We make small drives and robot kits, and sell them by catalogue to schools and university labs. Teachers ask for a walking humanoid robot with powered joints that a class can build, program and repair.

1. A two-legged figure about 400 mm high with 22 powered joints: waist, neck, four in each arm and six in each leg.
2. No more than 2.0 kg ready to run, so that a pupil can catch it with one hand.
3. It stands on one leg, unladen, with the knee bent by 50 degrees, for as long as the battery lasts, in a dry room of 10 to 30 °C.
4. On both feet it holds 100 g hung from either hand at arm's length.
5. An unloaded joint makes a quarter turn in 0.3 s.
6. The knee bends by at least 120 degrees and the elbow by 100. Each leg spreads sideways by 20.
7. One switch, reached from above, cuts the power to every joint.
8. The battery comes out for charging without tools. One charge gives ten minutes of mixed exercise.
9. It takes the plug of our present computer adapter: three poles at 2.54 mm pitch.
10. Schools build it from a kit of tested drives with cross-head screwdrivers and pliers. The stock of spares that a school must keep should be small.
11. We plan 1,000 robots a year. Four people work at our drive assembly bench, and we have no welding or paint shop.
12. It sits in the middle of the price range for such robots. Cost matters, but a joint that wears out in one school year costs us more than a dearer part.

The designer's answer:

**What the joints have to hold**

1. *Load cases.* I plan for 1.8 kg. With the knee bent by 50°, a thigh of 63 mm and a shin of 66 mm put the knee 27 mm ahead of the line from hip to ankle. The knee then holds 1.8 × 9.81 × 0.027 = 0.48 N m, or 0.53 N m at the 2.0 kg limit. At hip roll, the body and the raised leg (about 1.4 kg) pull some 26 mm inside the axis: 0.36 N m. At the shoulder, 100 g at 179 mm takes 0.18 N m. The arm, estimated at 0.2 kg with its centre above the elbow, adds at most 0.2 × 9.81 × 0.087 = 0.17 N m.

2. *One drive for all 22 joints.* A smaller drive for the arms would still need 0.35 N m, about 70% of the knee's load. It would save little mass, and it would cost a second set of moulds and a second spare. One drive means 22,000 a year, which pays for its tools.

**Speed against heat in a 41 mm case**

3. *Reduction.* A bought 16 mm brushed motor runs at 22,000 rpm on 11.1 V. Four spur stages (12/56, 14/69, 18/65, 11/41) give 310 to 1, so 71 rpm or 426°/s, and about 380°/s on the 9.9 V pack. A ratio of 400 would drop that to 294°/s and miss the quarter turn. A ratio of 200 would multiply the knee's current by 1.55 and its heat by 2.4. At 310 the drive gives 0.98 N m per ampere, so the knee takes 0.49 A: about 1 W in the hot winding. I estimate 36 K per watt with the can bonded into the middle case, so a rise near 40 K. At 200 to 1 the rise would be 2.4 × 40 = 96 K, past the 60 °C cut-out in any room.

4. *Ratings.* The drive gives 0.6 N m until its can reaches the cut-out, and 1.37 N m for one second. At that peak the last wheel's teeth carry 1.37 / 0.0082 = 167 N over 4.3 mm of face. The gears are therefore case-hardened 16MnCr5. The motor pinion is brass, pressed on the shaft. Pupils catch the robot by the drives' cases, so all 22 drives must cut out at 60 °C on the can. The model still has 90 °C, which has to come down before release: with that they would hold 0.6 N m in a 30 °C room, but their outside could burn a child's hand. At 60 °C the can may rise by 30 K there, half of what 0.6 N m brings, which leaves 0.6 × √0.5 = 0.42 N m without end: enough for hip roll and shoulder, too little for the knee.

5. *Output shaft.* Wheel, journal, spline and stem are one piece. It runs in a ball bearing and, 13 mm below, in a sintered bush. A push from outside lands on the case after 0.15 mm, before the gears touch. A potentiometer on the stem's end reads the joint itself.

**Joints that take a fall**

6. *Two-sided where a limb bends.* With an arm on the spline alone, the robot's 17.7 N, which acts near the case's middle, would bend the shaft at the spline, 16 mm away, with 0.28 N m. So ten joints (hip pitch, knee, ankle pitch, shoulder roll, elbow) get a yoke with one driven arm and one arm on a 5.6 mm journal of the bottom case. Hip and ankle roll get sheet forks or angles on two horns.

7. *Moulded yokes.* At 10,000 sets a year, base and arms in PA6-GF30 pay for moulds. The arms plug on from either side. At stall the base's two pegs in the driven arm, 12 mm apart, take 114 N each, or 19 MPa in 2.8 mm pegs.

8. *One-sided where a limb turns.* Waist, neck, shoulder pitch, arm twist and hip yaw have nothing on the far side to hold. All but the neck get a supporter ring 0.1 mm short of the part that they turn, which catches that part when it tips.

**Fitting 22 drives into 400 mm**

9. *Height.* Upright it adds up to 26 + 41 + 66 + 63 + 41 + 40.5 + 67 + 59.5 = 404 mm. The neck drive sits between the shoulder drives, its top level with theirs. Standing on them it would add its 29.5 mm.

10. *Stacked hips and ankles.* Roll and pitch axes lie 41 mm apart. Crossing axes would be kinder to the walking sums, but two cases cannot share one place, and a yoke around both would be over 45 mm wide, with the hips 44.4 mm apart.

11. *Feet.* Each sole is 118 × 75 mm. It reaches 12.3 mm inward of the ankle roll axis and 62.7 mm outward, which leaves 12.8 mm between the feet.

12. *Pelvis.* One bent frame holds three drives from behind, without welding. A strap ties their fronts, so hip yaw's 1.37 N m becomes 32 N in the strap over 43 mm and does not bend the frame's web.

**Sheet or mould**

13. Brackets needed 1,000 to 4,000 times a year are 1.21 mm 5052-H32, laser-cut, bent and anodised. That needs no paint and no large tool. Bare sheet would hold three turns of an M2 thread; a drawn collar of 0.8 mm makes it five. Body covers, hands and soles are ABS, because their closed shapes cannot be bent.

**Power and leads**

14. *Battery in the chest, controller in the back.* The torso drives reach 30.5 mm behind their axes. Moving the 75 g pack to the backpack would shift the centre of mass back by about another 4 mm. The pack is lithium iron phosphate, 9.9 V and 850 mAh. The chest cover hinges at its foot and has two finger latches.

15. *Switch and limits.* A 16 A rocker on top of the backpack breaks the battery's lead. The controller lowers the drives' limits from 14 A in all, as the plugs are rated 15 A.

16. *Leads.* Three-core leads run from drive to drive, at most three drives to a chain, so each leg has two feeds. They pass under guides at eight of the ten yokes and have loops for the joints' travel. A 2 mm washer lifts the torso clear of the hip yaw leads.

**Making**
- Moulded PA6-GF30: drive cases, horns, supporters, yokes, guides, forearms and their covers.
- Moulded ABS: body covers, head, backpack, battery holder, hands, soles.
- Metal-injected and case-hardened: three cluster gears and the output gear, whose bearing faces are ground.
- Turned and hobbed: motor pinion.
- Reflow-soldered: drive boards and controller.
- Laser-cut, and bent where needed: all brackets. The waist washer is cut from acetal.
- Bought: motor, potentiometer, bearings, pins, pack, switch, connectors, screws.

**Assembly**
1. At the bench: bush, pin and motor into the middle case; gears, then the top case; potentiometer and board, then the bottom case. Both cases snap on, so each drive is a closed unit before its screws.
2. Pelvis: frame, three drives, tie, then hip forks. Plug the hip yaw leads before the tray covers them.
3. Torso on its tray, then the legs.
4. Battery holder, pack and chest cover; arms, head, backpack.
5. Tie the leads and sweep every joint slowly.

To change a knee drive, open the yokes at knee and hip and take off the inner thigh plate. Hip yaw, shoulder pitch and arm twist need more dismantling, as their sockets are covered.

**Check against the brief**
1. 22 joints, about 400 mm: met, 404 mm upright.
2. Mass: not shown. 1.8 of 2.0 kg is my plan; the parts' masses have to be added up, and the first robot weighed.
3. One leg: missed in rooms above 20 °C. Torque met, 0.48 of 0.6 N m. Balance to be tested: the standing leg must lean a few degrees to bring the weight over its sole. Heat: the hold would bring the knee's can to about 70 °C in a 30 °C room, and the 60 °C cut-out, once it is set, ends it before that. This is to be tested, and the outside of the cases measured with it; if they could still burn a child's hand, the cut-out comes down further. To hold in a warm room the knees alone need a higher cut-out, behind a guard that lets air through. Still to be worked out are its shape, between the leads, the yoke and the folded shin, and how much warmer it makes the drive. The model has no such guard.
4. 100 g at arm's length: met, 0.35 of 0.42 N m, with the arm forward and the palm turned up. The fingers are fixed, so the load hangs on them and is not gripped.
5. Quarter turn: 0.24 s at full speed; to be tested with run-up.
6. Ranges: met. Knee 140°; elbow 113° with the arm twisted; hip roll 25° with the leg turned out. Wide splits are impossible, as the hip drive meets the pelvis.
7. Switch: met. There are no brakes, so the robot sinks when it is cut.
8. Battery without tools: met, with waist and arms straight. Ten minutes allows 5.1 A on average; to be tested.
9. Adapter plug: met, by a socket with three poles to a row at 2.54 mm pitch in the backpack's top panel.
10. Kit and spares: met but for the drives' test run (see 11), with one kind of drive and a cross recess in every screw. The price is several hundred small screws.
11. Volume: four people at 1,600 hours each have 17 minutes per drive; to be tested. That must include a test run of each drive, which is still to be laid down. No welding or painting: met.
12. Price: not costed; parts, moulds and bench time have to be priced before release. Wear over a school year: to be tested, above all the last gear stage, whose flanks I estimate at 1,450 MPa at stall.

One more limit: in a 30 °C room an ankle holds without end only while the weight stays within 0.42 / 17.7 = 24 mm of its axis. Out to 0.6 / 17.7 = 34 mm it holds until the cut-out, and beyond that it has seconds.

design.py (build123d, millimetres) builds the pieces and their assembly, and ends with product, the parts list, where each made piece names the folder of its shop programs. Its other words: bodies: what moves as one, the first standing still; joins: how the copies of a body hold; joints: a tree, each at 0 in the pose drawn; couples: gears, screws, belts and cables; cables: drawn only; order: each copy with the way it comes from, and how far; show: about six seconds of the product at work; limbs: a latch, tab or flap that bends as part of its piece; yearly: how many are made in a year; spec: the ratings, loads, sizes and flows of such a product; drives: what moves each axis; tools: tool points with their payload; balances: it walks, flies, swims or balances. Part 1 of 3:

FILE: design.py
"""Servo-driven hobby biped with 22 axes, about 400 mm high. One servo type, built from its pieces, drives every joint."""
import functools
import math

from build123d import *


SHEET = 1.21  # anodised 5052 sheet, bent at a radius of one thickness
HALF = SHEET / 2
DRAFT, PIN_DRAFT = 0.7, 0.55
PILOT, CLEAR, M2 = 1.6, 2.2, 2  # holes for 2 mm screws: in plastic, passing, tapped
BIG_PILOT, BIG_CLEAR = 2.1, 2.8  # holes for 2.6 mm tapping screws
LEAD_IN = 0.3
COLLAR = 0.8  # drawn up round each tapped hole in sheet, for one diameter of thread
HEAD_ROOM = 4.4  # counterbore for a 2 mm low head

# Servo. Its origin lies on the output axis in the middle of the case; the output points to +z, the motor end to +y.
CASE_W, CASE_END, CASE_H = 10.5, 30.5, 14.75  # half width, axis to the motor end, half height
CASE_R, CASE_WALL, ROOF = 1.2, 1.4, 1.8
TOP_SEAM, BOTTOM_SEAM, SEAM_GROOVE = 1.75, -9.25, 0.2
CORNER_X, CORNER_Y = 8.5, 28.5  # corner holes on 17 x 37
NEAR_CORNERS = [(-CORNER_X, -CORNER_X), (CORNER_X, -CORNER_X)]
FAR_CORNERS = [(-CORNER_X, CORNER_Y), (CORNER_X, CORNER_Y)]
CORNERS = NEAR_CORNERS + FAR_CORNERS
POST = 2  # plastic round a corner hole
BOSS_TOP, BOSS_D = 15.85, 10.4  # the thrust face: horn, driven arm or head base lands on it after 0.15, and the gears keep 0.35 of room
IDLER_D, IDLER_FACE, IDLER_END, IDLER_PLAY = 5.6, 15.2, 17.6, 0.2  # journal on the bottom case, its thrust face, its end
LAMP_AT, LAMP_D = (0, 11.4), 1.5
SCALLOP_W, SCALLOP_DEPTH = 1.8, 0.9  # round the two posts at the output end
DECK = 0.55  # underside of the gear deck
RIB = 1.2
PIN_Y, PIN_D, PIN_L, PIN_FOOT, PIN_BOSS = 10.4, 2, 16, -2.1, 5
MOTOR_Y, MOTOR_D, MOTOR_L, MOTOR_BOSS, MOTOR_SHAFT = 20.65, 16, 12.5, 5, 2
MOTOR_SEAT_Y = 17.6  # from here to the far end the middle case closes round the can and leads its heat out
SNAP_X, SNAP_T, SNAP_W, SNAP_BARB, SNAP_NOSE = 8.9, 0.9, 2, 0.5, 1.3  # hooks that hold top and bottom case on the middle one
TOP_SNAP, BOTTOM_SNAP = (5.3, -6.8), (15.3, DECK)  # y of a pair, and z of the ledge that it catches
POT_W, POT_H, POT_TOP, POT_FLOAT = 9.6, 2.6, -3.05, 0.35
POT_BORE, POT_FLAT, POT_GRIP = 2.5, 0.75, 0.03  # its hollow shaft grips the output gear's stem without play
POT_LEGS = [(x, -4) for x in (-2.5, 0, 2.5)]
BEARING_D, BEARING_BORE, BEARING_W, BEARING_Z = 10, 6, 2.5, 11.5  # MR106
BEARING_SEAT, JOURNAL_D = BEARING_D + 0.03, BEARING_BORE + 0.006  # the outer ring slips in, the inner one is pressed on k5
BUSH_BORE, BUSH_D, BUSH_L = 3, 6, 4  # sintered bush, the output gear's second bearing
STEM_D, STEM_Z = BUSH_BORE - 0.03, (POT_TOP - POT_H, TOP_SEAM - BUSH_L - 0.2)  # the flatted end lies between these
STAGES = [(0.3, 12, 56), (0.25, 14, 69), (0.25, 18, 65), (0.4, 11, 41)]  # module, pinion, wheel: 310 to 1
AXES = (MOTOR_Y, PIN_Y, 0, PIN_Y, 0)  # from the motor to the output
SHIFT, BACKLASH = 0.3, 0.06
CLUSTERS = [(1.95, 2.85, 4.5), (3.05, 3.95, 6.5), (4.55, 6.45, 11.35)]  # wheel from, wheel to, pinion to
GEAR_BORES = (PIN_D + 0.05, STEM_D + 0.06, PIN_D + 0.05)
PAD_D, PAD_RECESS = 8.8, 0.3  # the second gear lies on a pad of the deck, which also centres it for the stem
PINION_Z, PINION_BORE, PINION_LEAD = (1.9, 4.1), MOTOR_SHAFT - 0.05, 0.15
OUTPUT_Z = (6.95, 11.25)
SPLINE_TEETH, SPLINE_D, SPLINE_ROOT, SPLINE_Z = 20, 5.9, 5.3, (14.3, 17.6)
THREAD_FOOT = 11.7  # the M3 thread in the output shaft ends here
SERVO_BOARD_T, SERVO_BOARD_W, SERVO_BOARD_Y = 0.8, 9, (-6.3, 13.9)
SOCKET_X, SOCKET_Y = 5.9, 10.4
SOCKETS = [(-SOCKET_X, SOCKET_Y), (SOCKET_X, SOCKET_Y)]
SOCKET_W, SOCKET_L, SOCKET_H, SOCKET_PITCH = 4.45, 5.8, 5.6, 1.5  # the body of a Molex Pico-SPOX, three poles, with its plug in
WINDOW_Y, WINDOW_L = 11, 7.4  # over a socket, in sheet
RIBS_OVER_BOARD, RIBS_UNDER_BOARD = (-4, SOCKET_Y), (-4, 5)
MOTOR_TAG = (2.5, -4)
MOTOR_PADS = [(-1.6, 6.2), (1.6, 6.2)]

# Horns and supporter, in the servo's coordinates
HORN_D, HORN_Z, HUB_D, HUB_FOOT = 17, (16, 18.6), 8, 14.5
HORN_CIRCLE = 6  # radius
HORN_HOLES = [(HORN_CIRCLE * math.cos(a), HORN_CIRCLE * math.sin(a)) for a in map(math.radians, (45, 135, 225, 315))]
HORN_FACE = HORN_Z[1]
CENTRE_CLEAR, CENTRE_ROOM = 3.2, 7.2  # round a centre screw: passing, for its head
PLATE_FACE = CASE_H + SHEET
CHANNEL_PLAY = 0.05  # on either side of a servo that slides into a bent bracket
SUPPORT_TOP, SUPPORT_RING, SKIRT, SKIRT_FOOT, SKIRT_HOLE_Z, SKIRT_HOLE_X = HORN_FACE - 0.1, 26, 3.3, 9.5, 12, 7
SUPPORT_HOLE_X = 10.9
WAIST_WASHER = 2  # it lifts the torso clear of the hip yaw leads

# Yoke, in the coordinates of the servo that it straddles; its base lies at -y
YOKE_L, YOKE_R, YOKE_BASE_T, YOKE_BASE_W, YOKE_FLOOR = 27, 9, 5, 10.5, 2
ARM_IN, ARM_OUT, ARM_SEAT, ARM_SCREW_SEAT, ARM_BLEND = 18.2, 22.6, 20.6, 17.2, 1
ARM_SCREW_Y = YOKE_BASE_T / 2 - YOKE_L
PEG_D, PEG_L, PEG_X = 2.8, 2.4, 6
GUIDE_Y, GUIDE_PITCH, GUIDE_H, GUIDE_WAY = -11.5, 9, 4.6, (5.2, 1.7)  # the last: where the lead lies in it

# Legs
HIP_X, HIP_IN, HIP_DROP = 22.2, 3.5, 40.5  # yaw axis from the middle; roll axis inside it, and below the pelvis' middle
LEG_OUT, BRACKET_H = 10, 14  # pitch axes outside the roll axes; roll axis to the bracket's face
STACK = BRACKET_H + YOKE_L
EAR_X, EAR_Z = (CORNER_X + CORNER_Y) / 2, BRACKET_H - CORNER_X  # where a bracket meets a servo's corner holes
PLATE_EDGE, BOSS_ROOM = 10.6, 6.1  # a side plate's edge from the servo's middle, and from its axis
KNEE_CORNERS = FAR_CORNERS + [(-CORNER_X, -CORNER_X)]
PELVIS_FINGERS = [(-HIP_X, 1), (0, -1), (HIP_X, 1)]  # over or under the servo
PELVIS_SCREWS = [(x + s * SKIRT_HOLE_X, -up * SKIRT_HOLE_Z) for x, up in PELVIS_FINGERS for s in (-1, 1)]
TIE_W, TIE_X = 4.2, HIP_X - CORNER_X  # the strap under the pelvis' front, and its outer holes
THIGH, SHIN, ANKLE_Z = 63, 66, 26
HIP_LEAN, KNEE_LEAN, SHIN_LEAN = 5, 30, 20  # hip servo, knee servo, and both knee yoke and ankle servo
SHIN_FRONT_Y, SHIN_HOLES = -21.4, [(-15.5, -29.9), (-15.5, -35.1)]
SOLE_IN, SOLE_OUT, SOLE_L, SOLE_H, SOLE_BEVEL, SOLE_WALL, SOLE_BACK = 12.3, 62.7, 59, 13, 4.5, 2.2, 3
SOLE_PAD, SOLE_SEAT, SOLE_BLEND = 2.8, 1.1, 3
FOOT_X, FOOT_HOLES_X, FOOT_HOLE_Y = (-9.6, 48), (-2, 41), 12.5
SOLE_SCREWS = [(x, s * FOOT_HOLE_Y + t * SOLE_BACK) for x in FOOT_HOLES_X for s in (-1, 1) for t in (-1, 1)]  # a set for either foot
SOLE_BOSSES = [(x, s * y) for x, y in ((2, 41), (21, 48), (43, 41), (52, 27)) for s in (-1, 1)]

# Arms
SHOULDER_X, UPPER_ARM = 76, 87
TWIST_Z = BRACKET_H + HORN_FACE - UPPER_ARM  # middle of the twist servo
SHOULDER_WALL, SHOULDER_SLOTS = 11.4, [(7, -28 - 3.5 * k) for k in range(3)]
FOREARM_END, FOREARM_W, FOREARM_OUT, FOREARM_COVER = -67, 12.5, 15.5, 2
COVER_SCREWS = [(0, -35), (-9.3, -63), (9.3, -63)]  # the first one in the knob
WRIST_HOLES = [(1, -4.5), (1, 4.5)]
HAND_W = 11

# Torso. Its origin lies on the shoulder axis, under the neck axis.
TORSO_Y, TORSO_Z = -4, 67  # from the middle of the waist servo
SHOULDER_SERVO_X = SHOULDER_X - YOKE_L - HORN_FACE
NECK_SERVO_Z = CASE_W - CASE_H
FRONT, REAR, MID_Y = -CASE_W - SKIRT, CASE_END + SKIRT, (CASE_END - CASE_W) / 2  # inner faces of the body frames
TRAY_Z, TRAY_X, TRAY_HOLE_Z, TRAY_HOLE_X, TRAY_HOLES_Y = HORN_FACE + WAIST_WASHER - TORSO_Z, 44.5, -40.5, 30, (-4, 24)
TRAY_SCREWS = [(-TRAY_HOLE_X, TRAY_HOLE_Z), (TRAY_HOLE_X, TRAY_HOLE_Z)]
SHOULDER_SCREWS = [(s * (SHOULDER_SERVO_X + SKIRT_HOLE_Z), z) for s in (-1, 1) for z in (-SKIRT_HOLE_X, SKIRT_HOLE_X)]
FRAME_HOLES = [(x, z) for x in (-27, 27) for z in (-6, -27)]
FLANGE_END = -5.5
LEAD_SLOT, LEAD_SLOTS, LEAD_LIP = (13.4, 8.4), [(-20, -17), (20, -17)], 1.3
STAND_OFF, WALL = 1.1, 1.5

# Chest and head
CHEST_RIM, CHEST_W, CHEST_TOP, CHEST_BOTTOM, CHEST_FRONT = -21, 46, 14.5, -46.6, -41
TAB_X, TAB_Y, TAB_Z, TAB_ROOT, TAB_FILLET = (17, 36), (-31, -2), (15.5, 17.3), -26, 0.5  # the two latches on top, which spring from their roots
HOOK_W, HOOK_Y, HOOK_TIP, LATCH_BEND = 2, FLANGE_END, CASE_W + 0.2, 4  # their square hooks catch 1 deep behind the body frame's flange
CHEST_PIN, CHEST_PIN_L, CHEST_PIN_SEAT = (-19.5, -43.7), 6, 1.96  # the cover hinges at its foot
HINGE_X, EYE_X, EYE_R = (17.5, 21), (21.3, 24), 2.4  # the holder's lug, the cover's eye
BATTERY_SIZE, BATTERY_Z = (58, 19, 31), -31
POCKET_W, POCKET_TOP, FOAM = BATTERY_SIZE[0] + 2, BATTERY_Z + BATTERY_SIZE[2] + 2.1, (40, 7, 3)  # room for a swollen pack, taken up by the foam
HOLDER_BACK, HOLDER_RIM, HOLDER_TOP = FRONT - SHEET - STAND_OFF, -28.2, POCKET_TOP + WALL
SIDE_PAD = (-17.5, 27, -37.5, -17)  # on the side covers
CONNECTOR_SIZE, CONNECTOR_PITCH, CONNECTOR_CUP, CONNECTOR_Y = (20.6, 10.2, 5.2), 5, 2, -22.9  # XT30, both halves
HEAD_W, HEAD_SEAM, HEAD_FRONT, HEAD_BACK, HEAD_FOOT, HEAD_TOP = 15, -13, -28, 17, 22, 59.5
FACE_R, CHIN, HEAD_BLEND = 25.5, 4, 0.8
HEAD_SIDE_SCREW, HEAD_TOP_SCREW_Z, HEAD_TOP_SEAT = (4.5, 27), 55, -1.6
HEAD_BASE_W, HEAD_POST = HEAD_W - WALL - 0.3, 4.8

# Backpack
PACK_FRONT, PACK_BACK, PACK_W, PACK_TOP, PACK_BOTTOM, PACK_WALL = REAR + SHEET + STAND_OFF, 84, 33.8, 25.2, TRAY_Z, 1.7
PACK_SPLIT, PANEL_Y, RAIL_Z = 66.2, 42.3, (22.1, 23.7)
PACK_FLOOR = PACK_FRONT + PACK_WALL
BROW = [(PACK_FRONT, 12), (PANEL_Y - PACK_WALL - 0.1, PACK_TOP)]  # the front wall leans back between these
LID_SCREWS = [(x, z) for x in (-30.5, 30.5) for z in (11, -32)]
LEAD_GATE = (11, -40)  # half width and top
LID_NOTCHES = [(-32, -26.5, 0.9), (-4, 4, 1.6), (26.5, 32, 0.9)]  # in its top edge: from, to, depth
CHEEK_EDGE = [(PACK_SPLIT + 0.1, 16), (PACK_BACK - PACK_WALL, 15)]  # the lower edge of the lid's cheeks leans, as the mould shuts along it
POST_X, POST_Y, POST_TOP, WING_PIVOT = (38, 47), (55, 70), 35, (63.5, 30)
STRUT = [(PACK_FRONT, 6), (POST_Y[0], 25)]
GUSSET_T, GUSSET = 2, [(PACK_FRONT, STRUT[0][1] - 5), STRUT[0], (POST_Y[0], 24.6), (POST_Y[0], 26), (POST_Y[1] - 1, 26), (POST_Y[1] - 1, 22), (PACK_FLOOR + 2, STRUT[0][1] - 5)]  # two under each post
WING_X, WING_FRONT, WING_Z = (34.6, 50), 45, (-50.5, 19)
WING_SEAM_Y, WING_RIBS = 66, [(60, 10), (60, -33)]
WING_EARS = [(WING_X[0] + 0.7, POST_X[0]), (POST_X[1], WING_X[1] - 0.7)]

# Electrics
CONTROLLER_SIZE, CONTROLLER_Y, CONTROLLER_Z = (45, 35, 1.6), 44, -16
CONTROLLER_HOLES = [(x, y) for x in (-19.5, 19.5) for y in (-14.5, 14.5)]
BUS_PLUGS = [(s * 17.5, y) for s in (-1, 1) for y in (5.7, 1.9, -1.9, -5.7)]  # on the controller: the left side first
BUS_PITCH, BUS_PLUG_H, POWER_PLUG_H = 2.54, 16.5, 17  # pin header and XT30, with their plugs in
BATTERY_PLUG, COM_PLUG = (1.2, -13.6), (8.6, 14)
LEAD_D, LEAD_PITCH, MOTOR_WIRE_D, POWER_WIRE_D = 1, 1.1, 0.7, 1.8
CLIP_SIZE, CLIP_WAY = (5.4, 7, 2.9), (0.3, 1.5)  # the last: where the lead lies in it
PELVIS_CLIP, KNEE_CLIP = (17.4, 3), (28, -3)  # x and z on the pelvis frame, for the hip yaw's lead and the knee's
ARM_CLIP = (11, -28.5)  # y and z on the shoulder bracket
SWITCH_AT, SWITCH_CUT, PORT_AT, PORT_SIZE, PORT_TOP = (3, 54), (19.2, 13), (-20, 54), (8.4, 7), 33
SWITCH_DEPTH, SWITCH_TAB, SWITCH_TABS_X = 12.5, 7.5, (0, 7)

WAIST, NECK = -30, 40
ARM_POSE = {1: (-7, 25, 52, 106), -1: (40, 9, -52, 103)}
LEG_POSE = {1: (27, 0.5, 64), -1: (24, 19, 21)}  # turn outward, spread, thigh forward
# Each range is clear while the neighbouring joints stand upright. With the arm twisted the elbow meets the supporter from 113, and with the leg turned out the hip roll from 25.
LIMITS = {"waist": (-90, 90), "neck": (-90, 90), "shoulder pitch": (-135, 135), "shoulder roll": (-5, 170), "arm twist": (-90, 90), "elbow": (0, 120),
          "hip yaw": (-30, 60), "hip roll": (-10, 27), "hip pitch": (-90, 90), "knee": (-10, 140), "ankle pitch": (-70, 70), "ankle roll": (-30, 30)}  # hip roll ends where its servo reaches the pelvis
CHEST_OPEN, WING_OPEN = 125, 206
LEFT_SHIN = 11

CUT, KEEP = Mode.SUBTRACT, Mode.INTERSECT


def xy(z):
    return Plane.XY.offset(z)


def xz(y):
    """Sketch in x and z; it extrudes toward -y."""
    return Plane.XZ.offset(-y)


def yz(x):
    return Plane.YZ.offset(x)


def polar(r, degrees, about=(0, 0)):
    return about[0] + r * math.cos(math.radians(degrees)), about[1] + r * math.sin(math.radians(degrees))


def turned(points, degrees, to=(0, 0)):
    """Points turned about the origin and moved; a third number, a corner radius, stays."""
    c, s = math.cos(math.radians(degrees)), math.sin(math.radians(degrees))
    return [(to[0] + c * x - s * y, to[1] + s * x + c * y, *rest) for x, y, *rest in points]


def both_sides(half):
    """An outline from its half on +x."""
    return half + [(-x, *rest) for x, *rest in reversed(half) if x]


def both_ways(half):
    """An outline from its half on +y."""
    return half + [(x, -y, *rest) for x, y, *rest in reversed(half) if y]


def rect(plane, x0, x1, y0, y1, r=0):
    with BuildSketch(plane) as sketch:
        with Locations(((x0 + x1) / 2, (y0 + y1) / 2)):
            RectangleRounded(abs(x1 - x0), abs(y1 - y0), r) if r else Rectangle(abs(x1 - x0), abs(y1 - y0))
    return sketch.sketch


def rects(plane, w, h, centres, r=0):
    with BuildSketch(plane) as sketch:
        with Locations(*centres):
            RectangleRounded(w, h, r) if r else Rectangle(w, h)
    return sketch.sketch


def discs(plane, d, centres=((0, 0),)):
    with BuildSketch(plane) as sketch:
        with Locations(*centres):
            Circle(d / 2)
    return sketch.sketch


def outline(plane, corners):
    """A polygon of corners (x, y) or (x, y, radius)."""
    points, runs = [Vector(c[:2]) for c in corners], []
    for k, (corner, p) in enumerate(zip(corners, points)):
        a, b = (points[k - 1] - p).normalized(), (points[(k + 1) % len(points)] - p).normalized()
        r, half = corner[2] if len(corner) > 2 else 0, math.acos(max(-1, min(1, a.dot(b)))) / 2
        runs.append([p + a * (r / math.tan(half)), p + (a + b).normalized() * (r / math.sin(half) - r), p + b * (r / math.tan(half))] if r else [p])
    return region(plane, runs)


def region(plane, runs):
    """The sketch inside a row of points and three-point arcs, joined by lines."""
    edges = []
    for before, run in zip(runs[-1:] + runs, runs):
        if math.dist(tuple(before[-1]), tuple(run[0])) > 1e-6:
            edges.append(Edge.make_line(before[-1], run[0]))
        if len(run) == 3:
            edges.append(Edge.make_three_point_arc(*run))
    with BuildSketch(plane) as sketch:
        add(Face(Wire(edges)))
    return sketch.sketch


def teeth(plane, module, count, shift):
    """Involute spur teeth of 20 degrees, the first one on +x."""
    pitch, angle = module * count / 2, math.radians(20)
    base, tip, root = pitch * math.cos(angle), pitch + module * (1 + shift), pitch - module * (1.25 - shift)
    thickness = module * (math.pi / 2 + 2 * shift * math.tan(angle)) - BACKLASH / 2

    def half(r):
        a = math.acos(min(base / r, 1))
        return math.degrees(thickness / (2 * pitch) + math.tan(angle) - angle - math.tan(a) + a)

    flank = [root, (root + tip) / 2, tip]
    return region(plane, [[polar(r, 360 * k / count + side * half(r)) for r in flank[::-side]] for k in range(count) for side in (-1, 1)])


def wheel_shift(k):
    """The profile shift that brings the wheel of stage k to its pinion."""
    module, pinion, wheel = STAGES[k]
    return abs(AXES[k] - AXES[k + 1]) / module - (pinion + wheel) / 2 - SHIFT


def spline(plane, play=0):
    """The servo's output serration."""
    return outline(plane, [polar((SPLINE_ROOT if k % 2 else SPLINE_D) / 2 + play, 180 * k / SPLINE_TEETH) for k in range(2 * SPLINE_TEETH)])


# ---------------------------------------------------------------- servo

def case_plan(z, inset=0):
    return rect(xy(z), inset - CASE_W, CASE_W - inset, inset - CASE_W, CASE_END - inset, CASE_R - inset)


def case_room(z):
    """Inside the walls, round the four corner posts."""
    wall, post, end = CASE_W - CASE_WALL, CORNER_X - POST, CASE_END - CASE_WALL
    return outline(xy(z), both_sides([(post, -wall, 0.4), (post, -post, 1.6), (wall, -post, 0.4), (wall, CORNER_Y - POST, 0.4), (post, CORNER_Y - POST, 1.6), (post, end, 0.4)]))


def lead_in(z, d, at=(0, 0), way=1, size=LEAD_IN):
    """Cuts the chamfer at the mouth of a seat that opens downward, or upward with way -1."""
    extrude(discs(xy(z), d + 2 * size, [at]), way * (size + 0.1), taper=45, mode=CUT)


def case_lips(z):
    """They stand between the posts of the next case part, and locate it."""
    return rects(xy(z), 2 * (CORNER_X - POST) - 0.1, 1.2, [(0, CASE_WALL - CASE_W + 0.65), (0, CASE_END - CASE_WALL - 0.65)], 0.45)


def board_ribs(z, places):
    return rects(xy(z), 1.6, 1.2, [(s * (SERVO_BOARD_W - 0.1), y) for s in (-1, 1) for y in places])


def snap_hooks(floor, seam, y, ledge):
    """Adds a pair of hooks that stand on pads of the long walls and reach past the seam into the middle case. Their shoulders slope, so the case can be prised open"""
    way, inner, barb = math.copysign(1, ledge - seam), SNAP_X - SNAP_T, SNAP_X + SNAP_BARB
    tip = ledge + way * SNAP_NOSE
    hook = [(inner, seam), (SNAP_X, seam), (SNAP_X, ledge), (barb, ledge + way * 0.3), (barb, ledge + way * 0.45), (SNAP_X - 0.05, tip), (inner + 0.1, tip)]
    extrude(rects(xy(seam), CASE_WALL, SNAP_W, both_sides([(inner + CASE_WALL / 2, y)])), floor - seam, taper=-PIN_DRAFT)
    for s in (-1, 1):
        extrude(outline(xz(y), [(s * x, z) for x, z in hook]), SNAP_W / 2, both=True)


def snap_room(z, y, outer):
    """Room for a pair of hooks to bend in, out to x = outer."""
    inner = SNAP_X - SNAP_T - SNAP_BARB - 0.1
    return rects(xy(z), outer - inner, SNAP_W + 0.4, both_sides([((inner + outer) / 2, y)]))


def make_servo_top_case():
    roof = CASE_H - ROOF
    with BuildPart() as case:
        extrude(case_plan(TOP_SEAM + SEAM_GROOVE), CASE_H - TOP_SEAM - SEAM_GROOVE, taper=DRAFT)
        chamfer(case.faces().sort_by(Axis.Z)[-1].edges(), 0.3)
        extrude(case_plan(TOP_SEAM, SEAM_GROOVE), SEAM_GROOVE)
        extrude(discs(xy(CASE_H), BOSS_D), BOSS_TOP - CASE_H)  # thrust face
        with BuildSketch(xy(CASE_H)) as scallops:
            with Locations(*NEAR_CORNERS):
                Circle(POST + SCALLOP_W)
                Circle(POST, mode=CUT)
        extrude(scallops.sketch, -SCALLOP_DEPTH, mode=CUT)
        extrude(case_room(TOP_SEAM), roof - TOP_SEAM, taper=DRAFT, mode=CUT)
        snap_hooks(roof, TOP_SEAM, *TOP_SNAP)
        extrude(discs(xy(BEARING_Z), BEARING_D + 2.4), roof - BEARING_Z)  # bearing seat
        extrude(discs(xy(BEARING_Z), BEARING_SEAT), BEARING_W, mode=CUT)
        extrude(discs(xy(BEARING_Z), HUB_D + 0.6), BOSS_TOP, mode=CUT)
        seat = CLUSTERS[2][2] + 0.15
        extrude(discs(xy(seat), PIN_BOSS, [(0, PIN_Y)]), roof - seat)  # gear pin seat
        extrude(rect(xy(BEARING_Z), -RIB, RIB, BEARING_D / 2 + 0.8, PIN_Y), roof - BEARING_Z)
        extrude(discs(xy(seat), PIN_D + 0.02, [(0, PIN_Y)]), PIN_FOOT + PIN_L + 0.1 - seat, mode=CUT)
        lead_in(BEARING_Z, BEARING_SEAT)
        lead_in(seat, PIN_D, (0, PIN_Y))
        for face, way in ((TOP_SEAM, 1), (CASE_H, -1)):
            extrude(discs(xy(face), PILOT + 0.05, CORNERS), way * (CASE_H - TOP_SEAM) / 2, taper=PIN_DRAFT, mode=CUT)
    return case.part


def make_servo_middle_case():
    board_top, wall, ring = BOTTOM_SEAM + SERVO_BOARD_T + 0.1, CASE_W - CASE_WALL, 3
    module, _, count = STAGES[0]
    with BuildPart() as case:
        extrude(case_plan(BOTTOM_SEAM), TOP_SEAM - BOTTOM_SEAM, taper=DRAFT)
        extrude(case_room(BOTTOM_SEAM), DECK - BOTTOM_SEAM, taper=DRAFT, mode=CUT)
        with BuildSketch(xy(TOP_SEAM)) as pad:
            Circle(PAD_D / 2)
            Circle(BUSH_D / 2 + 0.4, mode=CUT)
            with Locations((0, PIN_Y)):
                Circle(module * (count / 2 + 2), mode=CUT)
        extrude(pad.sketch, CLUSTERS[1][0] + PAD_RECESS - 0.05 - TOP_SEAM)
        extrude(case_lips(TOP_SEAM), 0.8)
        extrude(board_ribs(DECK, RIBS_OVER_BOARD), board_top - DECK, taper=DRAFT)
        extrude(rect(xy(DECK), -wall - 0.5, wall + 0.5, MOTOR_SEAT_Y, CASE_END - CASE_WALL + 0.5), board_top - DECK, taper=DRAFT)  # motor seat
        extrude(snap_room(DECK, TOP_SNAP[0], SNAP_X + 0.08), TOP_SEAM - DECK, mode=CUT)
        extrude(snap_room(BOTTOM_SEAM, TOP_SNAP[0], SNAP_X + SNAP_BARB + 0.15), TOP_SNAP[1] - BOTTOM_SEAM, taper=DRAFT, mode=CUT)
        extrude(snap_room(DECK, BOTTOM_SNAP[0], SNAP_X + SNAP_BARB + 0.1), TOP_SEAM - DECK, mode=CUT)
        extrude(rect(xy(DECK), -wall - 0.3, wall + 0.3, -RIB / 2, RIB / 2), POT_TOP - 1.5 - DECK, taper=PIN_DRAFT)  # ribs that brace the bush and locate the potentiometer
        extrude(rect(xy(DECK), -RIB / 2, RIB / 2, -wall - 0.3, PIN_Y - PIN_BOSS / 2 - 0.4), POT_TOP - 1.5 - DECK, taper=PIN_DRAFT)
        extrude(rect(xy(DECK), -RIB / 2 + 0.1, RIB / 2 - 0.1, 0, PIN_Y), -ring)
        extrude(discs(xy(DECK), BUSH_D + 2.6), POT_TOP - DECK, taper=PIN_DRAFT)
        extrude(rects(xy(POT_TOP), POT_W + 0.2, POT_W + 0.2, [(0, 0)]), -POT_H, mode=CUT)
        extrude(discs(xy(TOP_SEAM), BUSH_D - 0.08), -BUSH_L, mode=CUT)
        extrude(discs(xy(TOP_SEAM), BUSH_BORE + 0.8), POT_TOP - TOP_SEAM, mode=CUT)
        lead_in(TOP_SEAM, BUSH_D - 0.08, way=-1)
        extrude(discs(xy(DECK), PIN_BOSS, [(0, PIN_Y)]), PIN_FOOT - 1 - DECK, taper=PIN_DRAFT)  # gear pin seat
        extrude(discs(xy(TOP_SEAM), PIN_BOSS, [(0, PIN_Y)]), CLUSTERS[0][0] - 0.05 - TOP_SEAM)
        extrude(discs(xy(PIN_FOOT), PIN_D - 0.03, [(0, PIN_Y)]), PIN_L, mode=CUT)
        lead_in(CLUSTERS[0][0] - 0.05, PIN_D - 0.03, (0, PIN_Y), -1)
        extrude(discs(xy(DECK), MOTOR_D + 0.1, [(0, MOTOR_Y)]), board_top - DECK, taper=-PIN_DRAFT, mode=CUT)  # motor and potentiometer are bonded in, the motor with heat-conducting epoxy
        lead_in(board_top, MOTOR_D + 0.2, (0, MOTOR_Y))
        extrude(discs(xy(DECK), MOTOR_BOSS + 0.05, [(0, MOTOR_Y)]), ring, mode=CUT)
        extrude(discs(xy(BOTTOM_SEAM), CLEAR + 0.2, CORNERS), TOP_SEAM - BOTTOM_SEAM, taper=PIN_DRAFT, mode=CUT)
    return case.part


def make_servo_bottom_case():
    with BuildPart() as case:
        extrude(case_plan(BOTTOM_SEAM - SEAM_GROOVE), -CASE_H - BOTTOM_SEAM + SEAM_GROOVE, taper=DRAFT)
        chamfer(case.faces().sort_by(Axis.Z)[0].edges(), 0.3)
        extrude(case_plan(BOTTOM_SEAM, SEAM_GROOVE), -SEAM_GROOVE)
        extrude(case_room(BOTTOM_SEAM), CASE_WALL - CASE_H - BOTTOM_SEAM, taper=DRAFT, mode=CUT)
        extrude(case_lips(-CASE_H + 1), CASE_H + BOTTOM_SEAM - 0.2, taper=DRAFT)
        extrude(rects(xy(-CASE_H + 1), 2 * (CORNER_X - POST) + 0.6, 1.4, [(0, CASE_WALL - CASE_W + 0.4), (0, CASE_END - CASE_WALL - 0.4)]), CASE_H + BOTTOM_SEAM - 1, taper=DRAFT)
        extrude(rect(xy(CASE_WALL - CASE_H), -4.2, 4.2, MOTOR_Y, CASE_END - CASE_WALL), BOTTOM_SEAM + CASE_H, taper=-DRAFT, mode=CUT)  # room for the motor
        extrude(board_ribs(-CASE_H + 1, RIBS_UNDER_BOARD), CASE_H + BOTTOM_SEAM - 1, taper=DRAFT)
        snap_hooks(CASE_WALL - CASE_H, BOTTOM_SEAM, *BOTTOM_SNAP)
        extrude(discs(xy(-CASE_H), 9), CASE_H - IDLER_FACE)  # thrust face and idler journal
        extrude(discs(xy(-IDLER_FACE), IDLER_D), IDLER_FACE - IDLER_END)
        chamfer(case.faces().sort_by(Axis.Z)[0].edges(), 0.3)
        extrude(discs(xy(-CASE_H + 1), 5), 2.2)
        extrude(discs(xy(-IDLER_END), BIG_PILOT), 8, mode=CUT)
        extrude(rects(xy(-CASE_H), SOCKET_W + 0.5, SOCKET_L + 0.5, SOCKETS), CASE_WALL, mode=CUT)
        extrude(discs(xy(-CASE_H), LAMP_D, [LAMP_AT]), CASE_WALL, mode=CUT)
        extrude(rects(xy(BOTTOM_SEAM), 4, 1.8, [(0, -CASE_W)]), -2, mode=CUT)  # notch to prise the cover off
        extrude(discs(xy(BOTTOM_SEAM), CLEAR + 0.1, CORNERS), -CASE_H - BOTTOM_SEAM, taper=PIN_DRAFT, mode=CUT)
    return case.part


def cluster(k):
    """The wheel of stage k with the pinion of the next"""
    low, step, top = CLUSTERS[k]
    with BuildPart() as gear:
        extrude(teeth(xy(low), STAGES[k][0], STAGES[k][2], wheel_shift(k)), step - low)
        extrude(teeth(xy(step), STAGES[k + 1][0], STAGES[k + 1][1], SHIFT), top - step)
        extrude(discs(xy(low), GEAR_BORES[k]), top - low, mode=CUT)
        if AXES[k + 1] == PIN_Y:
            lead_in(low, GEAR_BORES[k])
        else:
            extrude(discs(xy(low), PAD_D + 0.2), PAD_RECESS, mode=CUT)
    return gear.part


def make_first_gear():
    return cluster(0)


def make_second_gear():
    return cluster(1)


def make_third_gear():
    return cluster(2)


def make_motor_pinion():
    """Drilled under size, and pressed onto the motor's shaft"""
    with BuildPart() as gear:
        extrude(teeth(xy(PINION_Z[0]), *STAGES[0][:2], SHIFT), PINION_Z[1] - PINION_Z[0])
        extrude(discs(xy(PINION_Z[0]), PINION_BORE), PINION_Z[1] - PINION_Z[0], mode=CUT)
        lead_in(PINION_Z[0], PINION_BORE, size=PINION_LEAD)
    return gear.part


def flatted(z, grip=0):
    """The bore of the potentiometer's hollow shaft, or the stem's end, which is larger by grip."""
    with BuildSketch(xy(z)) as sketch:
        Circle((POT_BORE + grip) / 2)
        with Locations((POT_FLAT + grip / 2 + POT_BORE / 2, 0)):
            Rectangle(POT_BORE, POT_BORE, mode=CUT)
    return sketch.sketch


def break_edge(z, d, way):
    """Cuts the chamfer at the end of a shaft that points up, or down with way -1."""
    revolve(outline(Plane.XZ, [(d / 2 - LEAD_IN, z), (d / 2 + 0.1, z - way * (LEAD_IN + 0.1)), (d / 2 + 0.1, z)]), Axis.Z, mode=CUT)


def make_output_gear():
    """Stem, last wheel, bearing journal and spline in one. The stem carries the second gear, runs in the bush, and turns the potentiometer below it"""
    (low, top), (tip, neck) = OUTPUT_Z, STEM_Z
    with BuildPart() as gear:
        extrude(teeth(xy(low), STAGES[3][0], STAGES[3][2], wheel_shift(3)), top - low)
        extrude(discs(xy(top), BEARING_BORE + 1), BEARING_Z - top)
        extrude(discs(xy(BEARING_Z), JOURNAL_D), SPLINE_Z[0] - BEARING_Z)
        extrude(spline(xy(SPLINE_Z[0])), SPLINE_Z[1] - SPLINE_Z[0])
        break_edge(SPLINE_Z[1], SPLINE_D + 0.1, 1)
        extrude(discs(xy(low), STEM_D), neck - low)
        extrude(flatted(neck, POT_GRIP), tip - neck)
        break_edge(tip, POT_BORE + POT_GRIP, -1)
        extrude(discs(xy(SPLINE_Z[1]), 3), THREAD_FOOT - SPLINE_Z[1], mode=CUT)
        extrude(discs(xy(THREAD_FOOT), 2.5), -1.3, mode=CUT)
    return gear.part


def make_output_bush():
    with BuildPart() as bush:
        extrude(discs(xy(0), BUSH_D), BUSH_L)
        extrude(discs(xy(0), BUSH_BORE), BUSH_L, mode=CUT)
        chamfer(bush.edges().filter_by(GeomType.CIRCLE), 0.2)
    return bush.part


def make_bearing_outer_ring():
    """The balls between the two rings are left off"""
    with BuildPart() as ring:
        extrude(discs(xy(BEARING_Z), BEARING_D), BEARING_W)
        extrude(discs(xy(BEARING_Z), BEARING_BORE + 1.5), BEARING_W, mode=CUT)
    return ring.part


def make_bearing_inner_ring():
    with BuildPart() as ring:
        extrude(discs(xy(BEARING_Z), BEARING_BORE + 1.44), BEARING_W)
        extrude(discs(xy(BEARING_Z), BEARING_BORE), BEARING_W, mode=CUT)
    return ring.part


def make_gear_pin():
    with BuildPart() as pin:
        extrude(discs(xy(0), PIN_D), PIN_L)
        chamfer(pin.edges().filter_by(GeomType.CIRCLE), 0.15)
    return pin.part


def make_motor():
    """Can with magnets, bushes and brushes"""
    rear = DECK - MOTOR_L
    with BuildPart() as can:
        extrude(discs(xy(rear), MOTOR_D), MOTOR_L)
        chamfer(can.edges().filter_by(GeomType.CIRCLE), 0.4)
        extrude(discs(xy(DECK), MOTOR_BOSS), TOP_SEAM - DECK - 0.1)
        extrude(rects(xy(rear), 0.4, 1.6, both_sides([MOTOR_TAG])), -1.2)  # solder tags
        extrude(discs(xy(rear + 1.4), MOTOR_D - 3.6), MOTOR_L - 2.8, mode=CUT)
        extrude(discs(xy(rear), MOTOR_SHAFT + 0.04), MOTOR_L + 2, mode=CUT)
    return can.part


def make_motor_rotor():
    """Its shaft stands out at the rear, where the press backs it for the pinion."""
    rear = DECK - MOTOR_L
    with BuildPart() as rotor:
        extrude(discs(xy(rear - 0.3), MOTOR_SHAFT), PINION_Z[1] - rear + 0.3)
        break_edge(PINION_Z[1], MOTOR_SHAFT, 1)
        extrude(discs(xy(rear + 1.5), MOTOR_D - 4), MOTOR_L - 3)
    return rotor.part


def make_potentiometer():
    """It reads the joint's angle and carries no load"""
    foot = POT_TOP - POT_H
    with BuildPart() as pot:
        extrude(rects(xy(POT_TOP), POT_W, POT_W, [(0, 0)], 0.5), -POT_H)
        extrude(discs(xy(foot), 0.7, POT_LEGS), BOTTOM_SEAM - 0.8 - foot)
        extrude(discs(xy(foot), 1.3, POT_LEGS), BOTTOM_SEAM + SERVO_BOARD_T - foot)  # the legs' shoulders stand on the board
        extrude(discs(xy(foot + 0.6), 7), POT_H - 1.2, mode=CUT)
        extrude(discs(xy(foot), POT_BORE + 1.6), POT_H, mode=CUT)
    return pot.part


def make_potentiometer_shaft():
    """It floats in its housing, and is pushed onto the stem from below once the gears are shut in, so no force crosses the track."""
    foot = POT_TOP - POT_H
    with BuildPart() as shaft:
        extrude(discs(xy(foot), POT_BORE + 1.5), POT_H - POT_FLOAT)
        extrude(discs(xy(foot + 0.6 + POT_FLOAT), 6.6), POT_H - 1.2 - 2 * POT_FLOAT)  # wiper carrier
        extrude(flatted(foot), POT_H, mode=CUT)
    return shaft.part


def make_servo_board():
    """Bare board, underside at z = 0"""
    with BuildPart() as board:
        extrude(rect(xy(0), -SERVO_BOARD_W, SERVO_BOARD_W, *SERVO_BOARD_Y), SERVO_BOARD_T)
        extrude(discs(xy(0), MOTOR_D + 0.3, [(0, MOTOR_Y)]), SERVO_BOARD_T, mode=CUT)
        extrude(discs(xy(0), 0.9, POT_LEGS), SERVO_BOARD_T, mode=CUT)
    return board.part


def make_servo_socket():
    """Socket and plug are drawn as one"""
    with BuildPart() as socket:
        extrude(rects(xy(0), SOCKET_W, SOCKET_L, [(0, 0)]), 1.1 - SOCKET_H)
        extrude(rects(xy(1.1 - SOCKET_H), SOCKET_W - 0.7, SOCKET_L, [(0, 0)]), -1.1)
    return socket.part


def spline_hub(top):
    """Adds the hub that sits on the servo's output, up to the face that the centre screw bears on."""
    extrude(discs(xy(HUB_FOOT), HUB_D), top - HUB_FOOT)
    extrude(spline(xy(HUB_FOOT), 0.02), SPLINE_Z[1] - HUB_FOOT, mode=CUT)
    extrude(discs(xy(HUB_FOOT), CENTRE_CLEAR), top - HUB_FOOT, mode=CUT)
    extrude(discs(xy(HUB_FOOT), SPLINE_D + 0.3), (SPLINE_D - SPLINE_ROOT) / 2 + 0.2, taper=45, mode=CUT)


def make_horn():
    with BuildPart() as horn:
        extrude(discs(xy(HORN_Z[0]), HORN_D), HORN_FACE - HORN_Z[0])
        break_edge(HORN_FACE, HORN_D, 1)
        spline_hub(HORN_FACE)
        extrude(discs(xy(HORN_Z[0]), PILOT, HORN_HOLES), 5, mode=CUT)
    return horn.part


def make_free_horn():
    """Its screw lies below its face. It gives way by its end play as a fork slides over it, and is turned to the fork's holes by two flats."""
    foot = IDLER_FACE + IDLER_PLAY
    with BuildPart() as horn:
        extrude(discs(xy(HORN_Z[0]), HORN_D), HORN_FACE - HORN_Z[0])
        break_edge(HORN_FACE, HORN_D, 1)
        extrude(rect(xy(HORN_Z[0]), -HORN_D, HORN_D, 1 - HORN_D / 2, HORN_D / 2 - 1), HORN_FACE - HORN_Z[0], mode=KEEP)
        extrude(discs(xy(foot), 9), HORN_Z[0] - foot)
        extrude(discs(xy(foot), IDLER_D + 0.2), 5, mode=CUT)
        extrude(discs(xy(IDLER_END - 0.1), CENTRE_ROOM), 5, mode=CUT)
        extrude(discs(xy(HORN_Z[0]), PILOT, HORN_HOLES), 5, mode=CUT)
    return horn.part


def make_waist_washer():
    """Between the waist's horn and the torso; it bears on the supporter"""
    with BuildPart() as washer:
        extrude(discs(xy(0), SUPPORT_RING), WAIST_WASHER)
        extrude(discs(xy(0), CENTRE_ROOM), WAIST_WASHER, mode=CUT)
        extrude(discs(xy(0), CLEAR, HORN_HOLES), WAIST_WASHER, mode=CUT)
    return washer.part


def screw(d, length, head_d, head_h, point):
    """Low head with a cross recess. It bears at z = 0; the shank points to -z, and its thread is left off"""
    with BuildPart() as part:
        with BuildSketch(Plane.XZ):
            Polygon((0, -length), (d / 2 - point / 2, -length), (d / 2, point - length), (d / 2, 0), (head_d / 2, 0), (head_d / 2, head_h * 0.6), (head_d / 2 - head_h * 0.6, head_h), (0, head_h), align=None)
        revolve(axis=Axis.Z)
        with BuildSketch(xy(head_h)):
            Rectangle(d, d / 4)
            Rectangle(d / 4, d)
        extrude(amount=-0.7 * head_h, mode=CUT)
    return part.part


def make_supporter():
    """It steadies the horn where a joint is carried on one side only."""
    w, holes = CASE_W, [(x, SKIRT_HOLE_Z) for x in (-SKIRT_HOLE_X, 0, SKIRT_HOLE_X)]
    with BuildPart() as saddle:
        extrude(rect(xy(CASE_H), -w, w, FRONT, REAR, 1.5), SUPPORT_TOP - CASE_H, taper=DRAFT)
        extrude(discs(xy(CASE_H), SUPPORT_RING), SUPPORT_TOP - CASE_H, taper=DRAFT)
        for y0, y1 in ((FRONT, -CASE_W), (CASE_END, REAR)):
            extrude(rect(xy(CASE_H), -w, w, y0, y1, 1.4), SKIRT_FOOT - CASE_H, taper=PIN_DRAFT)
        extrude(discs(xy(CASE_H), HORN_D + 0.2), SUPPORT_TOP, mode=CUT)
        extrude(discs(xy(SUPPORT_TOP), 1.4, [(s * SUPPORT_HOLE_X, y) for s in (-1, 1) for y in (-2.2, 2.2)]), -2.8, mode=CUT)
        extrude(discs(xy(SUPPORT_TOP), 2.4, [polar(SUPPORT_RING / 2, a + b) for a in (0, 180) for b in (-24, 24)]), CASE_H - SUPPORT_TOP, taper=DRAFT, mode=CUT)  # they set off an ear on either side
        extrude(rect(xy(PLATE_FACE), -5.5, 5.5, 12, 25, 1.5), SUPPORT_TOP, mode=CUT)
        extrude(rects(xy(PLATE_FACE), HEAD_ROOM + 3, HEAD_ROOM, [(math.copysign(CORNER_X + 1.5, x), y) for x, y in CORNERS], 2.1), SUPPORT_TOP, mode=CUT)
        extrude(discs(xy(CASE_H), CLEAR, CORNERS), SUPPORT_TOP, mode=CUT)
        extrude(discs(xz(FRONT), PILOT, holes), FRONT - REAR, mode=CUT)
    return saddle.part


# ---------------------------------------------------------------- yokes

def make_yoke_base():
    """Its mounting face lies at z = 0; the arms plug onto its ends at +x and -x."""
    mid = YOKE_BASE_T / 2
    with BuildPart() as base:
        extrude(rect(xy(0), -YOKE_BASE_W, YOKE_BASE_W, -YOKE_R, YOKE_R), YOKE_BASE_T)
        extrude(outline(xy(0), both_ways(both_sides([(YOKE_BASE_W - 1, YOKE_R), (5.5, YOKE_R + 1, 6)]))), YOKE_BASE_T)
        extrude(discs(yz(0), PEG_D, [(-PEG_X, mid), (PEG_X, mid)]), YOKE_BASE_W + PEG_L, both=True)
        extrude(rects(xy(YOKE_FLOOR), 17, 5.4, [(0, -4.8), (0, 4.8)], 1.5), YOKE_BASE_T, mode=CUT)
        extrude(discs(xy(0), CENTRE_ROOM), YOKE_BASE_T, mode=CUT)
        extrude(discs(xy(0), CLEAR, HORN_HOLES), YOKE_BASE_T, mode=CUT)
        extrude(discs(yz(0), BIG_PILOT, [(0, mid)]), YOKE_BASE_W, both=True, mode=CUT)
    return base.part


def yoke_arm():
    """Adds what the driven and the idler arm share: the blade, and the foot that plugs onto the base."""
    foot = YOKE_BASE_T - YOKE_L
    with BuildPart() as blade:
        extrude(region(xy(ARM_IN), [[(-YOKE_R, -YOKE_L - 1)], [(YOKE_R, -YOKE_L - 1)], [(YOKE_R, 0), (0, YOKE_R), (-YOKE_R, 0)]]), ARM_OUT - ARM_IN, taper=2)
        fillet([e for e in blade.faces().sort_by(Axis.Z)[-1].edges() if e.center().Y > -YOKE_L], ARM_BLEND)
        split(bisect_by=xz(-YOKE_L), keep=Keep.BOTTOM)
    add(blade.part)
    extrude(rect(xy(ARM_IN), -YOKE_R, YOKE_R, -YOKE_L, foot), YOKE_BASE_W - ARM_IN, taper=PIN_DRAFT)
    extrude(outline(yz(0), [(foot - 0.5, ARM_IN), (foot + 2.5, ARM_IN), (foot - 0.5, ARM_IN - 3)]), YOKE_R - 0.2, both=True)
    extrude(outline(yz(0), [(-YOKE_L, ARM_IN), (-YOKE_L, ARM_OUT), (ARM_OUT - ARM_IN - YOKE_L, ARM_OUT)]), YOKE_R, both=True, mode=CUT)
    extrude(rects(xy(ARM_IN), 4.6, 11, [(-4.6, -12.5), (4.6, -12.5)], 1), 2.2, mode=CUT)
    extrude(rect(xy(ARM_OUT), -3, 3, -YOKE_L - 1, -21.3), ARM_SCREW_SEAT - ARM_OUT, taper=1, mode=CUT)
    extrude(discs(xy(YOKE_BASE_W), BIG_CLEAR + 0.1, [(0, ARM_SCREW_Y)]), ARM_SCREW_SEAT - YOKE_BASE_W, taper=PIN_DRAFT, mode=CUT)
    extrude(discs(xy(YOKE_BASE_W), PEG_D + 0.12, [(-PEG_X, ARM_SCREW_Y), (PEG_X, ARM_SCREW_Y)]), ARM_IN - YOKE_BASE_W, taper=PIN_DRAFT, mode=CUT)
    for x in (-PEG_X, PEG_X):
        lead_in(YOKE_BASE_W, PEG_D + 0.12, (x, ARM_SCREW_Y))

def make_driven_arm():
    with BuildPart() as arm:
        yoke_arm()
        extrude(discs(xy(ARM_IN), BOSS_D), HORN_Z[0] - ARM_IN, taper=PIN_DRAFT)  # thrust collar
        spline_hub(ARM_SEAT)
        extrude(discs(xy(ARM_SEAT), CENTRE_ROOM), ARM_OUT, mode=CUT)
        extrude(outline(yz(0), [(-22, ARM_SEAT - 0.4), (-14, ARM_OUT), (-22, ARM_OUT)]), 2.9, both=True, mode=CUT)  # the ramp down to the yoke screw
        extrude(discs(xy(ARM_OUT), 1.4, HORN_HOLES), -2.5, mode=CUT)
    return arm.part


def make_idler_arm():
    with BuildPart() as arm:
        yoke_arm()
        extrude(discs(xy(ARM_IN + 1), 10), IDLER_FACE + 0.15 - ARM_IN - 1)
        extrude(discs(xy(IDLER_FACE), IDLER_D + 0.2), ARM_OUT, mode=CUT)
        lead_in(IDLER_FACE + 0.15, IDLER_D + 0.2)
        extrude(discs(xy(ARM_OUT), CENTRE_ROOM + 0.2), IDLER_END - 0.15 - ARM_OUT, taper=1, mode=CUT)
        extrude(discs(xy(ARM_OUT), PILOT, [(0, GUIDE_Y + s * GUIDE_PITCH / 2) for s in (-1, 1)]), ARM_IN - ARM_OUT, mode=CUT)
    return arm.part


def make_cable_guide():
    """It stands on z = 0; the lead runs along y under the hook at +x."""
    bosses, roof = [(0, s * GUIDE_PITCH / 2) for s in (-1, 1)], GUIDE_H - 1.3
    with BuildPart() as guide:
        extrude(outline(xy(roof), [(-7, -11.5), (1, -11.5, 1.5), (1, -3.5), (8.8, -3.5), (8.8, 3.5), (1, 3.5), (1, 11.5, 1.5), (-7, 11.5)]), GUIDE_H - roof)
        extrude(rect(xy(roof), -7, -5.5, -11.5, 11.5), -roof, taper=1)
        extrude(rect(xy(roof), 7.4, 8.8, -3.5, 3.5), -roof, taper=1)
        extrude(discs(xy(roof), 6.2, bosses), -roof, taper=1)
        extrude(discs(xy(roof), 6.2, bosses), GUIDE_H + 1.8 - roof, taper=1)
        extrude(discs(xy(GUIDE_H + 1.8), HEAD_ROOM - 0.1, bosses), YOKE_FLOOR - GUIDE_H - 1.8, taper=1, mode=CUT)
        extrude(discs(xy(0), CLEAR, bosses), GUIDE_H, mode=CUT)
    return guide.part


# ---------------------------------------------------------------- sheet brackets

def strip(plane, path):
    """The section of bent sheet along the middle line path."""
    points = [Vector(p) for p in path]
    ways = [(b - a).normalized() for a, b in zip(points, points[1:])]
    sides = []
    for side in (1, -1):
        edge = []
        for p, a, b in zip(points, ways[:1] + ways, ways + ways[-1:]):
            mitre = Vector(-a.Y - b.Y, a.X + b.X) / (1 + a.dot(b))
            turn = a.cross(b).Z * side
            q = p + mitre * (side * SHEET / 2)
            edge.append((q.X, q.Y, 0 if abs(turn) < 1e-6 else SHEET if turn > 0 else 2 * SHEET))
        sides += edge[::side]
    return outline(plane, sides)


def tapped(plane, holes):
    """Adds collars on the sheet's face plane, and cuts their M2 threads."""
    extrude(discs(plane, M2 + SHEET, holes), COLLAR)
    extrude(discs(plane.offset(-SHEET), M2, holes), SHEET + COLLAR, mode=CUT)


def flipped(plane, holes):
    """The same holes, seen from the plane's other side."""
    return Plane(plane.origin, plane.x_dir, -plane.z_dir), [(x, -y) for x, y in holes]


def servo_channel():
    """Adds the channel that holds a servo by one long side: x along the servo, the outer face at z = 0."""
    y, ear = CASE_H + CHANNEL_PLAY + HALF, 2.4
    extrude(strip(yz(0), [(-y, 9), (-y, HALF), (y, HALF), (y, 9)]), 22, both=True)
    extrude(outline(xz(0), both_sides([(EAR_X, -1), (EAR_X, 2.6), (EAR_X + ear, 3.6, 1.2), (EAR_X + ear, EAR_Z + ear, 2), (EAR_X - 1.8, EAR_Z + ear, 1.5), (EAR_X - 4.5, 4.5, 1.5)])), 20, both=True, mode=KEEP)
    extrude(discs(xz(0), CLEAR, [(-EAR_X, EAR_Z), (EAR_X, EAR_Z)]), 20, both=True, mode=CUT)


def make_roll_bracket():
    with BuildPart() as bracket:
        servo_channel()
        tapped(xy(SHEET), HORN_HOLES)
    return bracket.part


def make_elbow_bracket():
    with BuildPart() as bracket:
        servo_channel()
        extrude(discs(xy(0), CLEAR, turned(HORN_HOLES, 0, (-MID_Y, 0))), SHEET, mode=CUT)
        extrude(discs(xy(0), CENTRE_ROOM, [(-MID_Y, 0)]), SHEET, mode=CUT)
    return bracket.part


def pivot_holes(plane, at, depth):
    """Cuts the holes over a horn."""
    extrude(discs(plane, CENTRE_ROOM + 0.3, [at]), depth, both=True, mode=CUT)
    extrude(discs(plane, CLEAR, turned(HORN_HOLES, 0, at)), depth, both=True, mode=CUT)


def make_hip_fork():
    """On the yaw axis, in the pelvis' heights."""
    y, top, knee, r = HORN_FACE + HALF, -HORN_FACE - HALF, 5.8, 8.8
    end = -HIP_DROP - r
    with BuildPart() as fork:
        extrude(strip(yz(0), [(-y, end), (-y, top - knee), (knee - y, top), (y - knee, top), (y, top - knee), (y, end)]), 14, both=True)
        extrude(region(xz(0), [[(-11.5, 0)], [(-11.5, -27)], [polar(r, a, (-HIP_IN, -HIP_DROP)) for a in (177, 260, 341)], [(10, -27)], [(10, 0)]]), 22, both=True, mode=KEEP)
        pivot_holes(xz(0), (-HIP_IN, -HIP_DROP), 22)
        pivot_holes(xy(top), (0, 0), SHEET)
    return fork.part


def socket_windows(plane, degrees, at, sides=(-1, 1)):
    """The openings over the sockets and the lamp of a servo that lies turned by degrees."""
    with BuildSketch(plane) as sketch:
        with Locations(Location(at, degrees)):
            with Locations(*[(s * SOCKET_X, WINDOW_Y) for s in sides]):
                RectangleRounded(SOCKET_W + 0.3, WINDOW_L, 0.5)
            if len(sides) == 2:
                with Locations(LAMP_AT):
                    Circle(CLEAR / 2)
    return sketch.sketch


def make_thigh_plate():
    """Flat: x points to the robot's back, y up, from the hip pitch axis."""
    e, b, hip_turn = PLATE_EDGE, BOSS_ROOM, 180 + HIP_LEAN
    hip = turned([(e, CASE_END - 0.5), (e, 25.5, 1.5), (3.5, 24, 3), (-2.4, 16, 3), (-2.4, b, 1), (-e, b, 1.5), (-e, CASE_END + 1, 4)], hip_turn)
    knee = turned([(e + 2.5, 15, 8), (e, b, 2), (-b, b, 3), (-b, -e, 1.5), (-e, -e, 1.5), (-e, CASE_END, 1.5), (5, CASE_END, 1)], KNEE_LEAN, (0, -THIGH))
    with BuildPart() as plate:
        extrude(outline(xy(0), hip + knee), SHEET)
        extrude(discs(xy(0), CLEAR, turned(FAR_CORNERS, hip_turn) + turned(KNEE_CORNERS, KNEE_LEAN, (0, -THIGH))), SHEET, mode=CUT)
        extrude(socket_windows(xy(0), hip_turn, (0, 0), (-1,)), SHEET, mode=CUT)
        extrude(socket_windows(xy(0), KNEE_LEAN, (0, -THIGH)), SHEET, mode=CUT)
    return plate.part


def make_shin_plate_a():
    """On the +x side, from the knee axis, with z along the knee yoke."""
    e, x, top = PLATE_EDGE, CASE_H + HALF, -YOKE_L - HALF
    ankle, lean = turned([(0, -SHIN)], SHIN_LEAN)[0], 2 * SHIN_LEAN
    edge = [(9, -20), (-11.8, -20), (-11.8, -30.2), *turned([(SHIN_FRONT_Y, -39, 3)], SHIN_LEAN),
            *turned([(-e, 25.5, 1.5), (-3.5, 24, 3), (2.4, 16, 3), (2.4, BOSS_ROOM, 1), (e, BOSS_ROOM, 1.5), (e, CASE_END + 1, 3)], lean, ankle), (9, -30.2)]
    with BuildPart() as plate:
        extrude(strip(xz(0), [(0.2, top), (x, top), (x, -70)]), 30, both=True)
        extrude(outline(yz(0), edge), 20, mode=KEEP)
        extrude(discs(yz(CASE_H), CLEAR, turned(SHIN_HOLES, SHIN_LEAN) + turned(FAR_CORNERS, lean, ankle)), SHEET, mode=CUT)
        extrude(socket_windows(yz(CASE_H), lean, ankle, (1,)), SHEET, mode=CUT)
        tapped(*flipped(xy(-YOKE_L - SHEET), [h for h in HORN_HOLES if h[0] > 0]))
    return plate.part


def mirrored(piece, about=Plane.YZ):
    with BuildPart() as other:
        add(piece)
        mirror(about=about, mode=Mode.REPLACE)
    return other.part


def make_shin_plate_b():
    return mirrored(make_shin_plate_a())


def make_shin_front():
    """From the knee axis, with z along the shin."""
    x, y, top, foot, end = CASE_H - HALF, SHIN_FRONT_Y + HALF, -25, -40, -13
    with BuildPart() as front:
        extrude(strip(xy(foot), [(-x, end), (-x, y), (x, y), (x, end)]), top - foot)
        extrude(outline(yz(0), [(-30, top), (-18.8, top), (end, top - 2.3, 1), (end, foot + 2.3, 1), (-18.8, foot), (-30, foot)]), 20, both=True, mode=KEEP)
        extrude(outline(xz(y), both_sides([(9.5, foot - 1), (7.5, foot + 4.5, 2.5)])), SHEET, both=True, mode=CUT)
        tapped(yz(HALF - x), SHIN_HOLES)
        tapped(*flipped(yz(x - HALF), SHIN_HOLES))
    return front.part


def make_foot_angle_a():
    """On the -y side, from the ankle roll axis."""
    y, z, (x0, x1) = HORN_FACE + HALF, SOLE_PAD + HALF - ANKLE_Z, FOOT_X
    with BuildPart() as angle:
        extrude(strip(yz(x0), [(-y, 12), (-y, z), (-8, z)]), x1 - x0)
        extrude(region(xz(0), [[(x0, -30)], [(x1, -30)], [(x1, -19.5)], [polar(-x0, a) for a in (58, 120, 180)]]), 22, mode=KEEP)
        extrude(rect(xz(0), 7, 33, -30, -19.6, 0.8), 22, mode=CUT)  # room for the servo's end
        pivot_holes(xz(-y), (0, 0), SHEET)
        tapped(xy(z + HALF), [(x, -FOOT_HOLE_Y) for x in FOOT_HOLES_X])
    return angle.part


def make_foot_angle_b():
    return mirrored(make_foot_angle_a(), Plane.XZ)


def flat_frame(plane, depth, at=(0, 0)):
    """Cuts the holes of sheet that lies on a servo's bottom case."""
    extrude(discs(plane, CLEAR, turned(CORNERS, 0, at)), depth, mode=CUT)
    extrude(discs(plane, 9.5, [at]), depth, mode=CUT)
    extrude(socket_windows(plane, 0, at), depth, mode=CUT)


def make_shoulder_bracket():
    """It hangs on the shoulder roll servo and carries the twist servo. From the roll axis."""
    x, y, floor, tab = SHOULDER_WALL + HALF, CASE_H + CHANNEL_PLAY + HALF, TWIST_Z + CASE_H, (-CORNER_Y - 3.5, -CORNER_Y + 3)
    root, flat, top = (-CASE_W, 11.5), SHOULDER_WALL - SHEET, tab[1] + 0.5
    with BuildPart() as bracket:
        extrude(strip(xz(0), [(-x, top), (-x, floor + HALF), (x, floor + HALF), (x, top)]), CASE_H - SHEET, both=True)
        wall = [(root[0], floor), (root[1], floor), (root[1], floor + 2.6), (CASE_H - SHEET, tab[0] - 0.5), (CASE_H - SHEET, top), (SHEET - CASE_H, top), (SHEET - CASE_H, tab[0] - 0.5), (root[0], floor + 2.6)]
        extrude(outline(yz(0), wall), 20, both=True, mode=KEEP)
        extrude(outline(xy(floor), both_sides([(flat, 0), (flat, CASE_END, 1.2)])), SHEET)
        for sx in (-1, 1):
            for sy in (-1, 1):
                extrude(strip(xy(tab[0]), [(sx * x, sy * 12), (sx * x, sy * y), (sx * 5, sy * y)]), tab[1] - tab[0])
        extrude(rect(xy(floor), -CASE_W - 0.5, CASE_W + 0.5, 14.5, CASE_END + 0.5, 1.2), SHEET)
        flat_frame(xy(floor), SHEET)
        extrude(discs(xz(0), CLEAR, [(-CORNER_X, -CORNER_Y), (CORNER_X, -CORNER_Y)]), 20, both=True, mode=CUT)
        extrude(rects(yz(0), 5, 2, SHOULDER_SLOTS, 0.6), 20, both=True, mode=CUT)
    return bracket.part
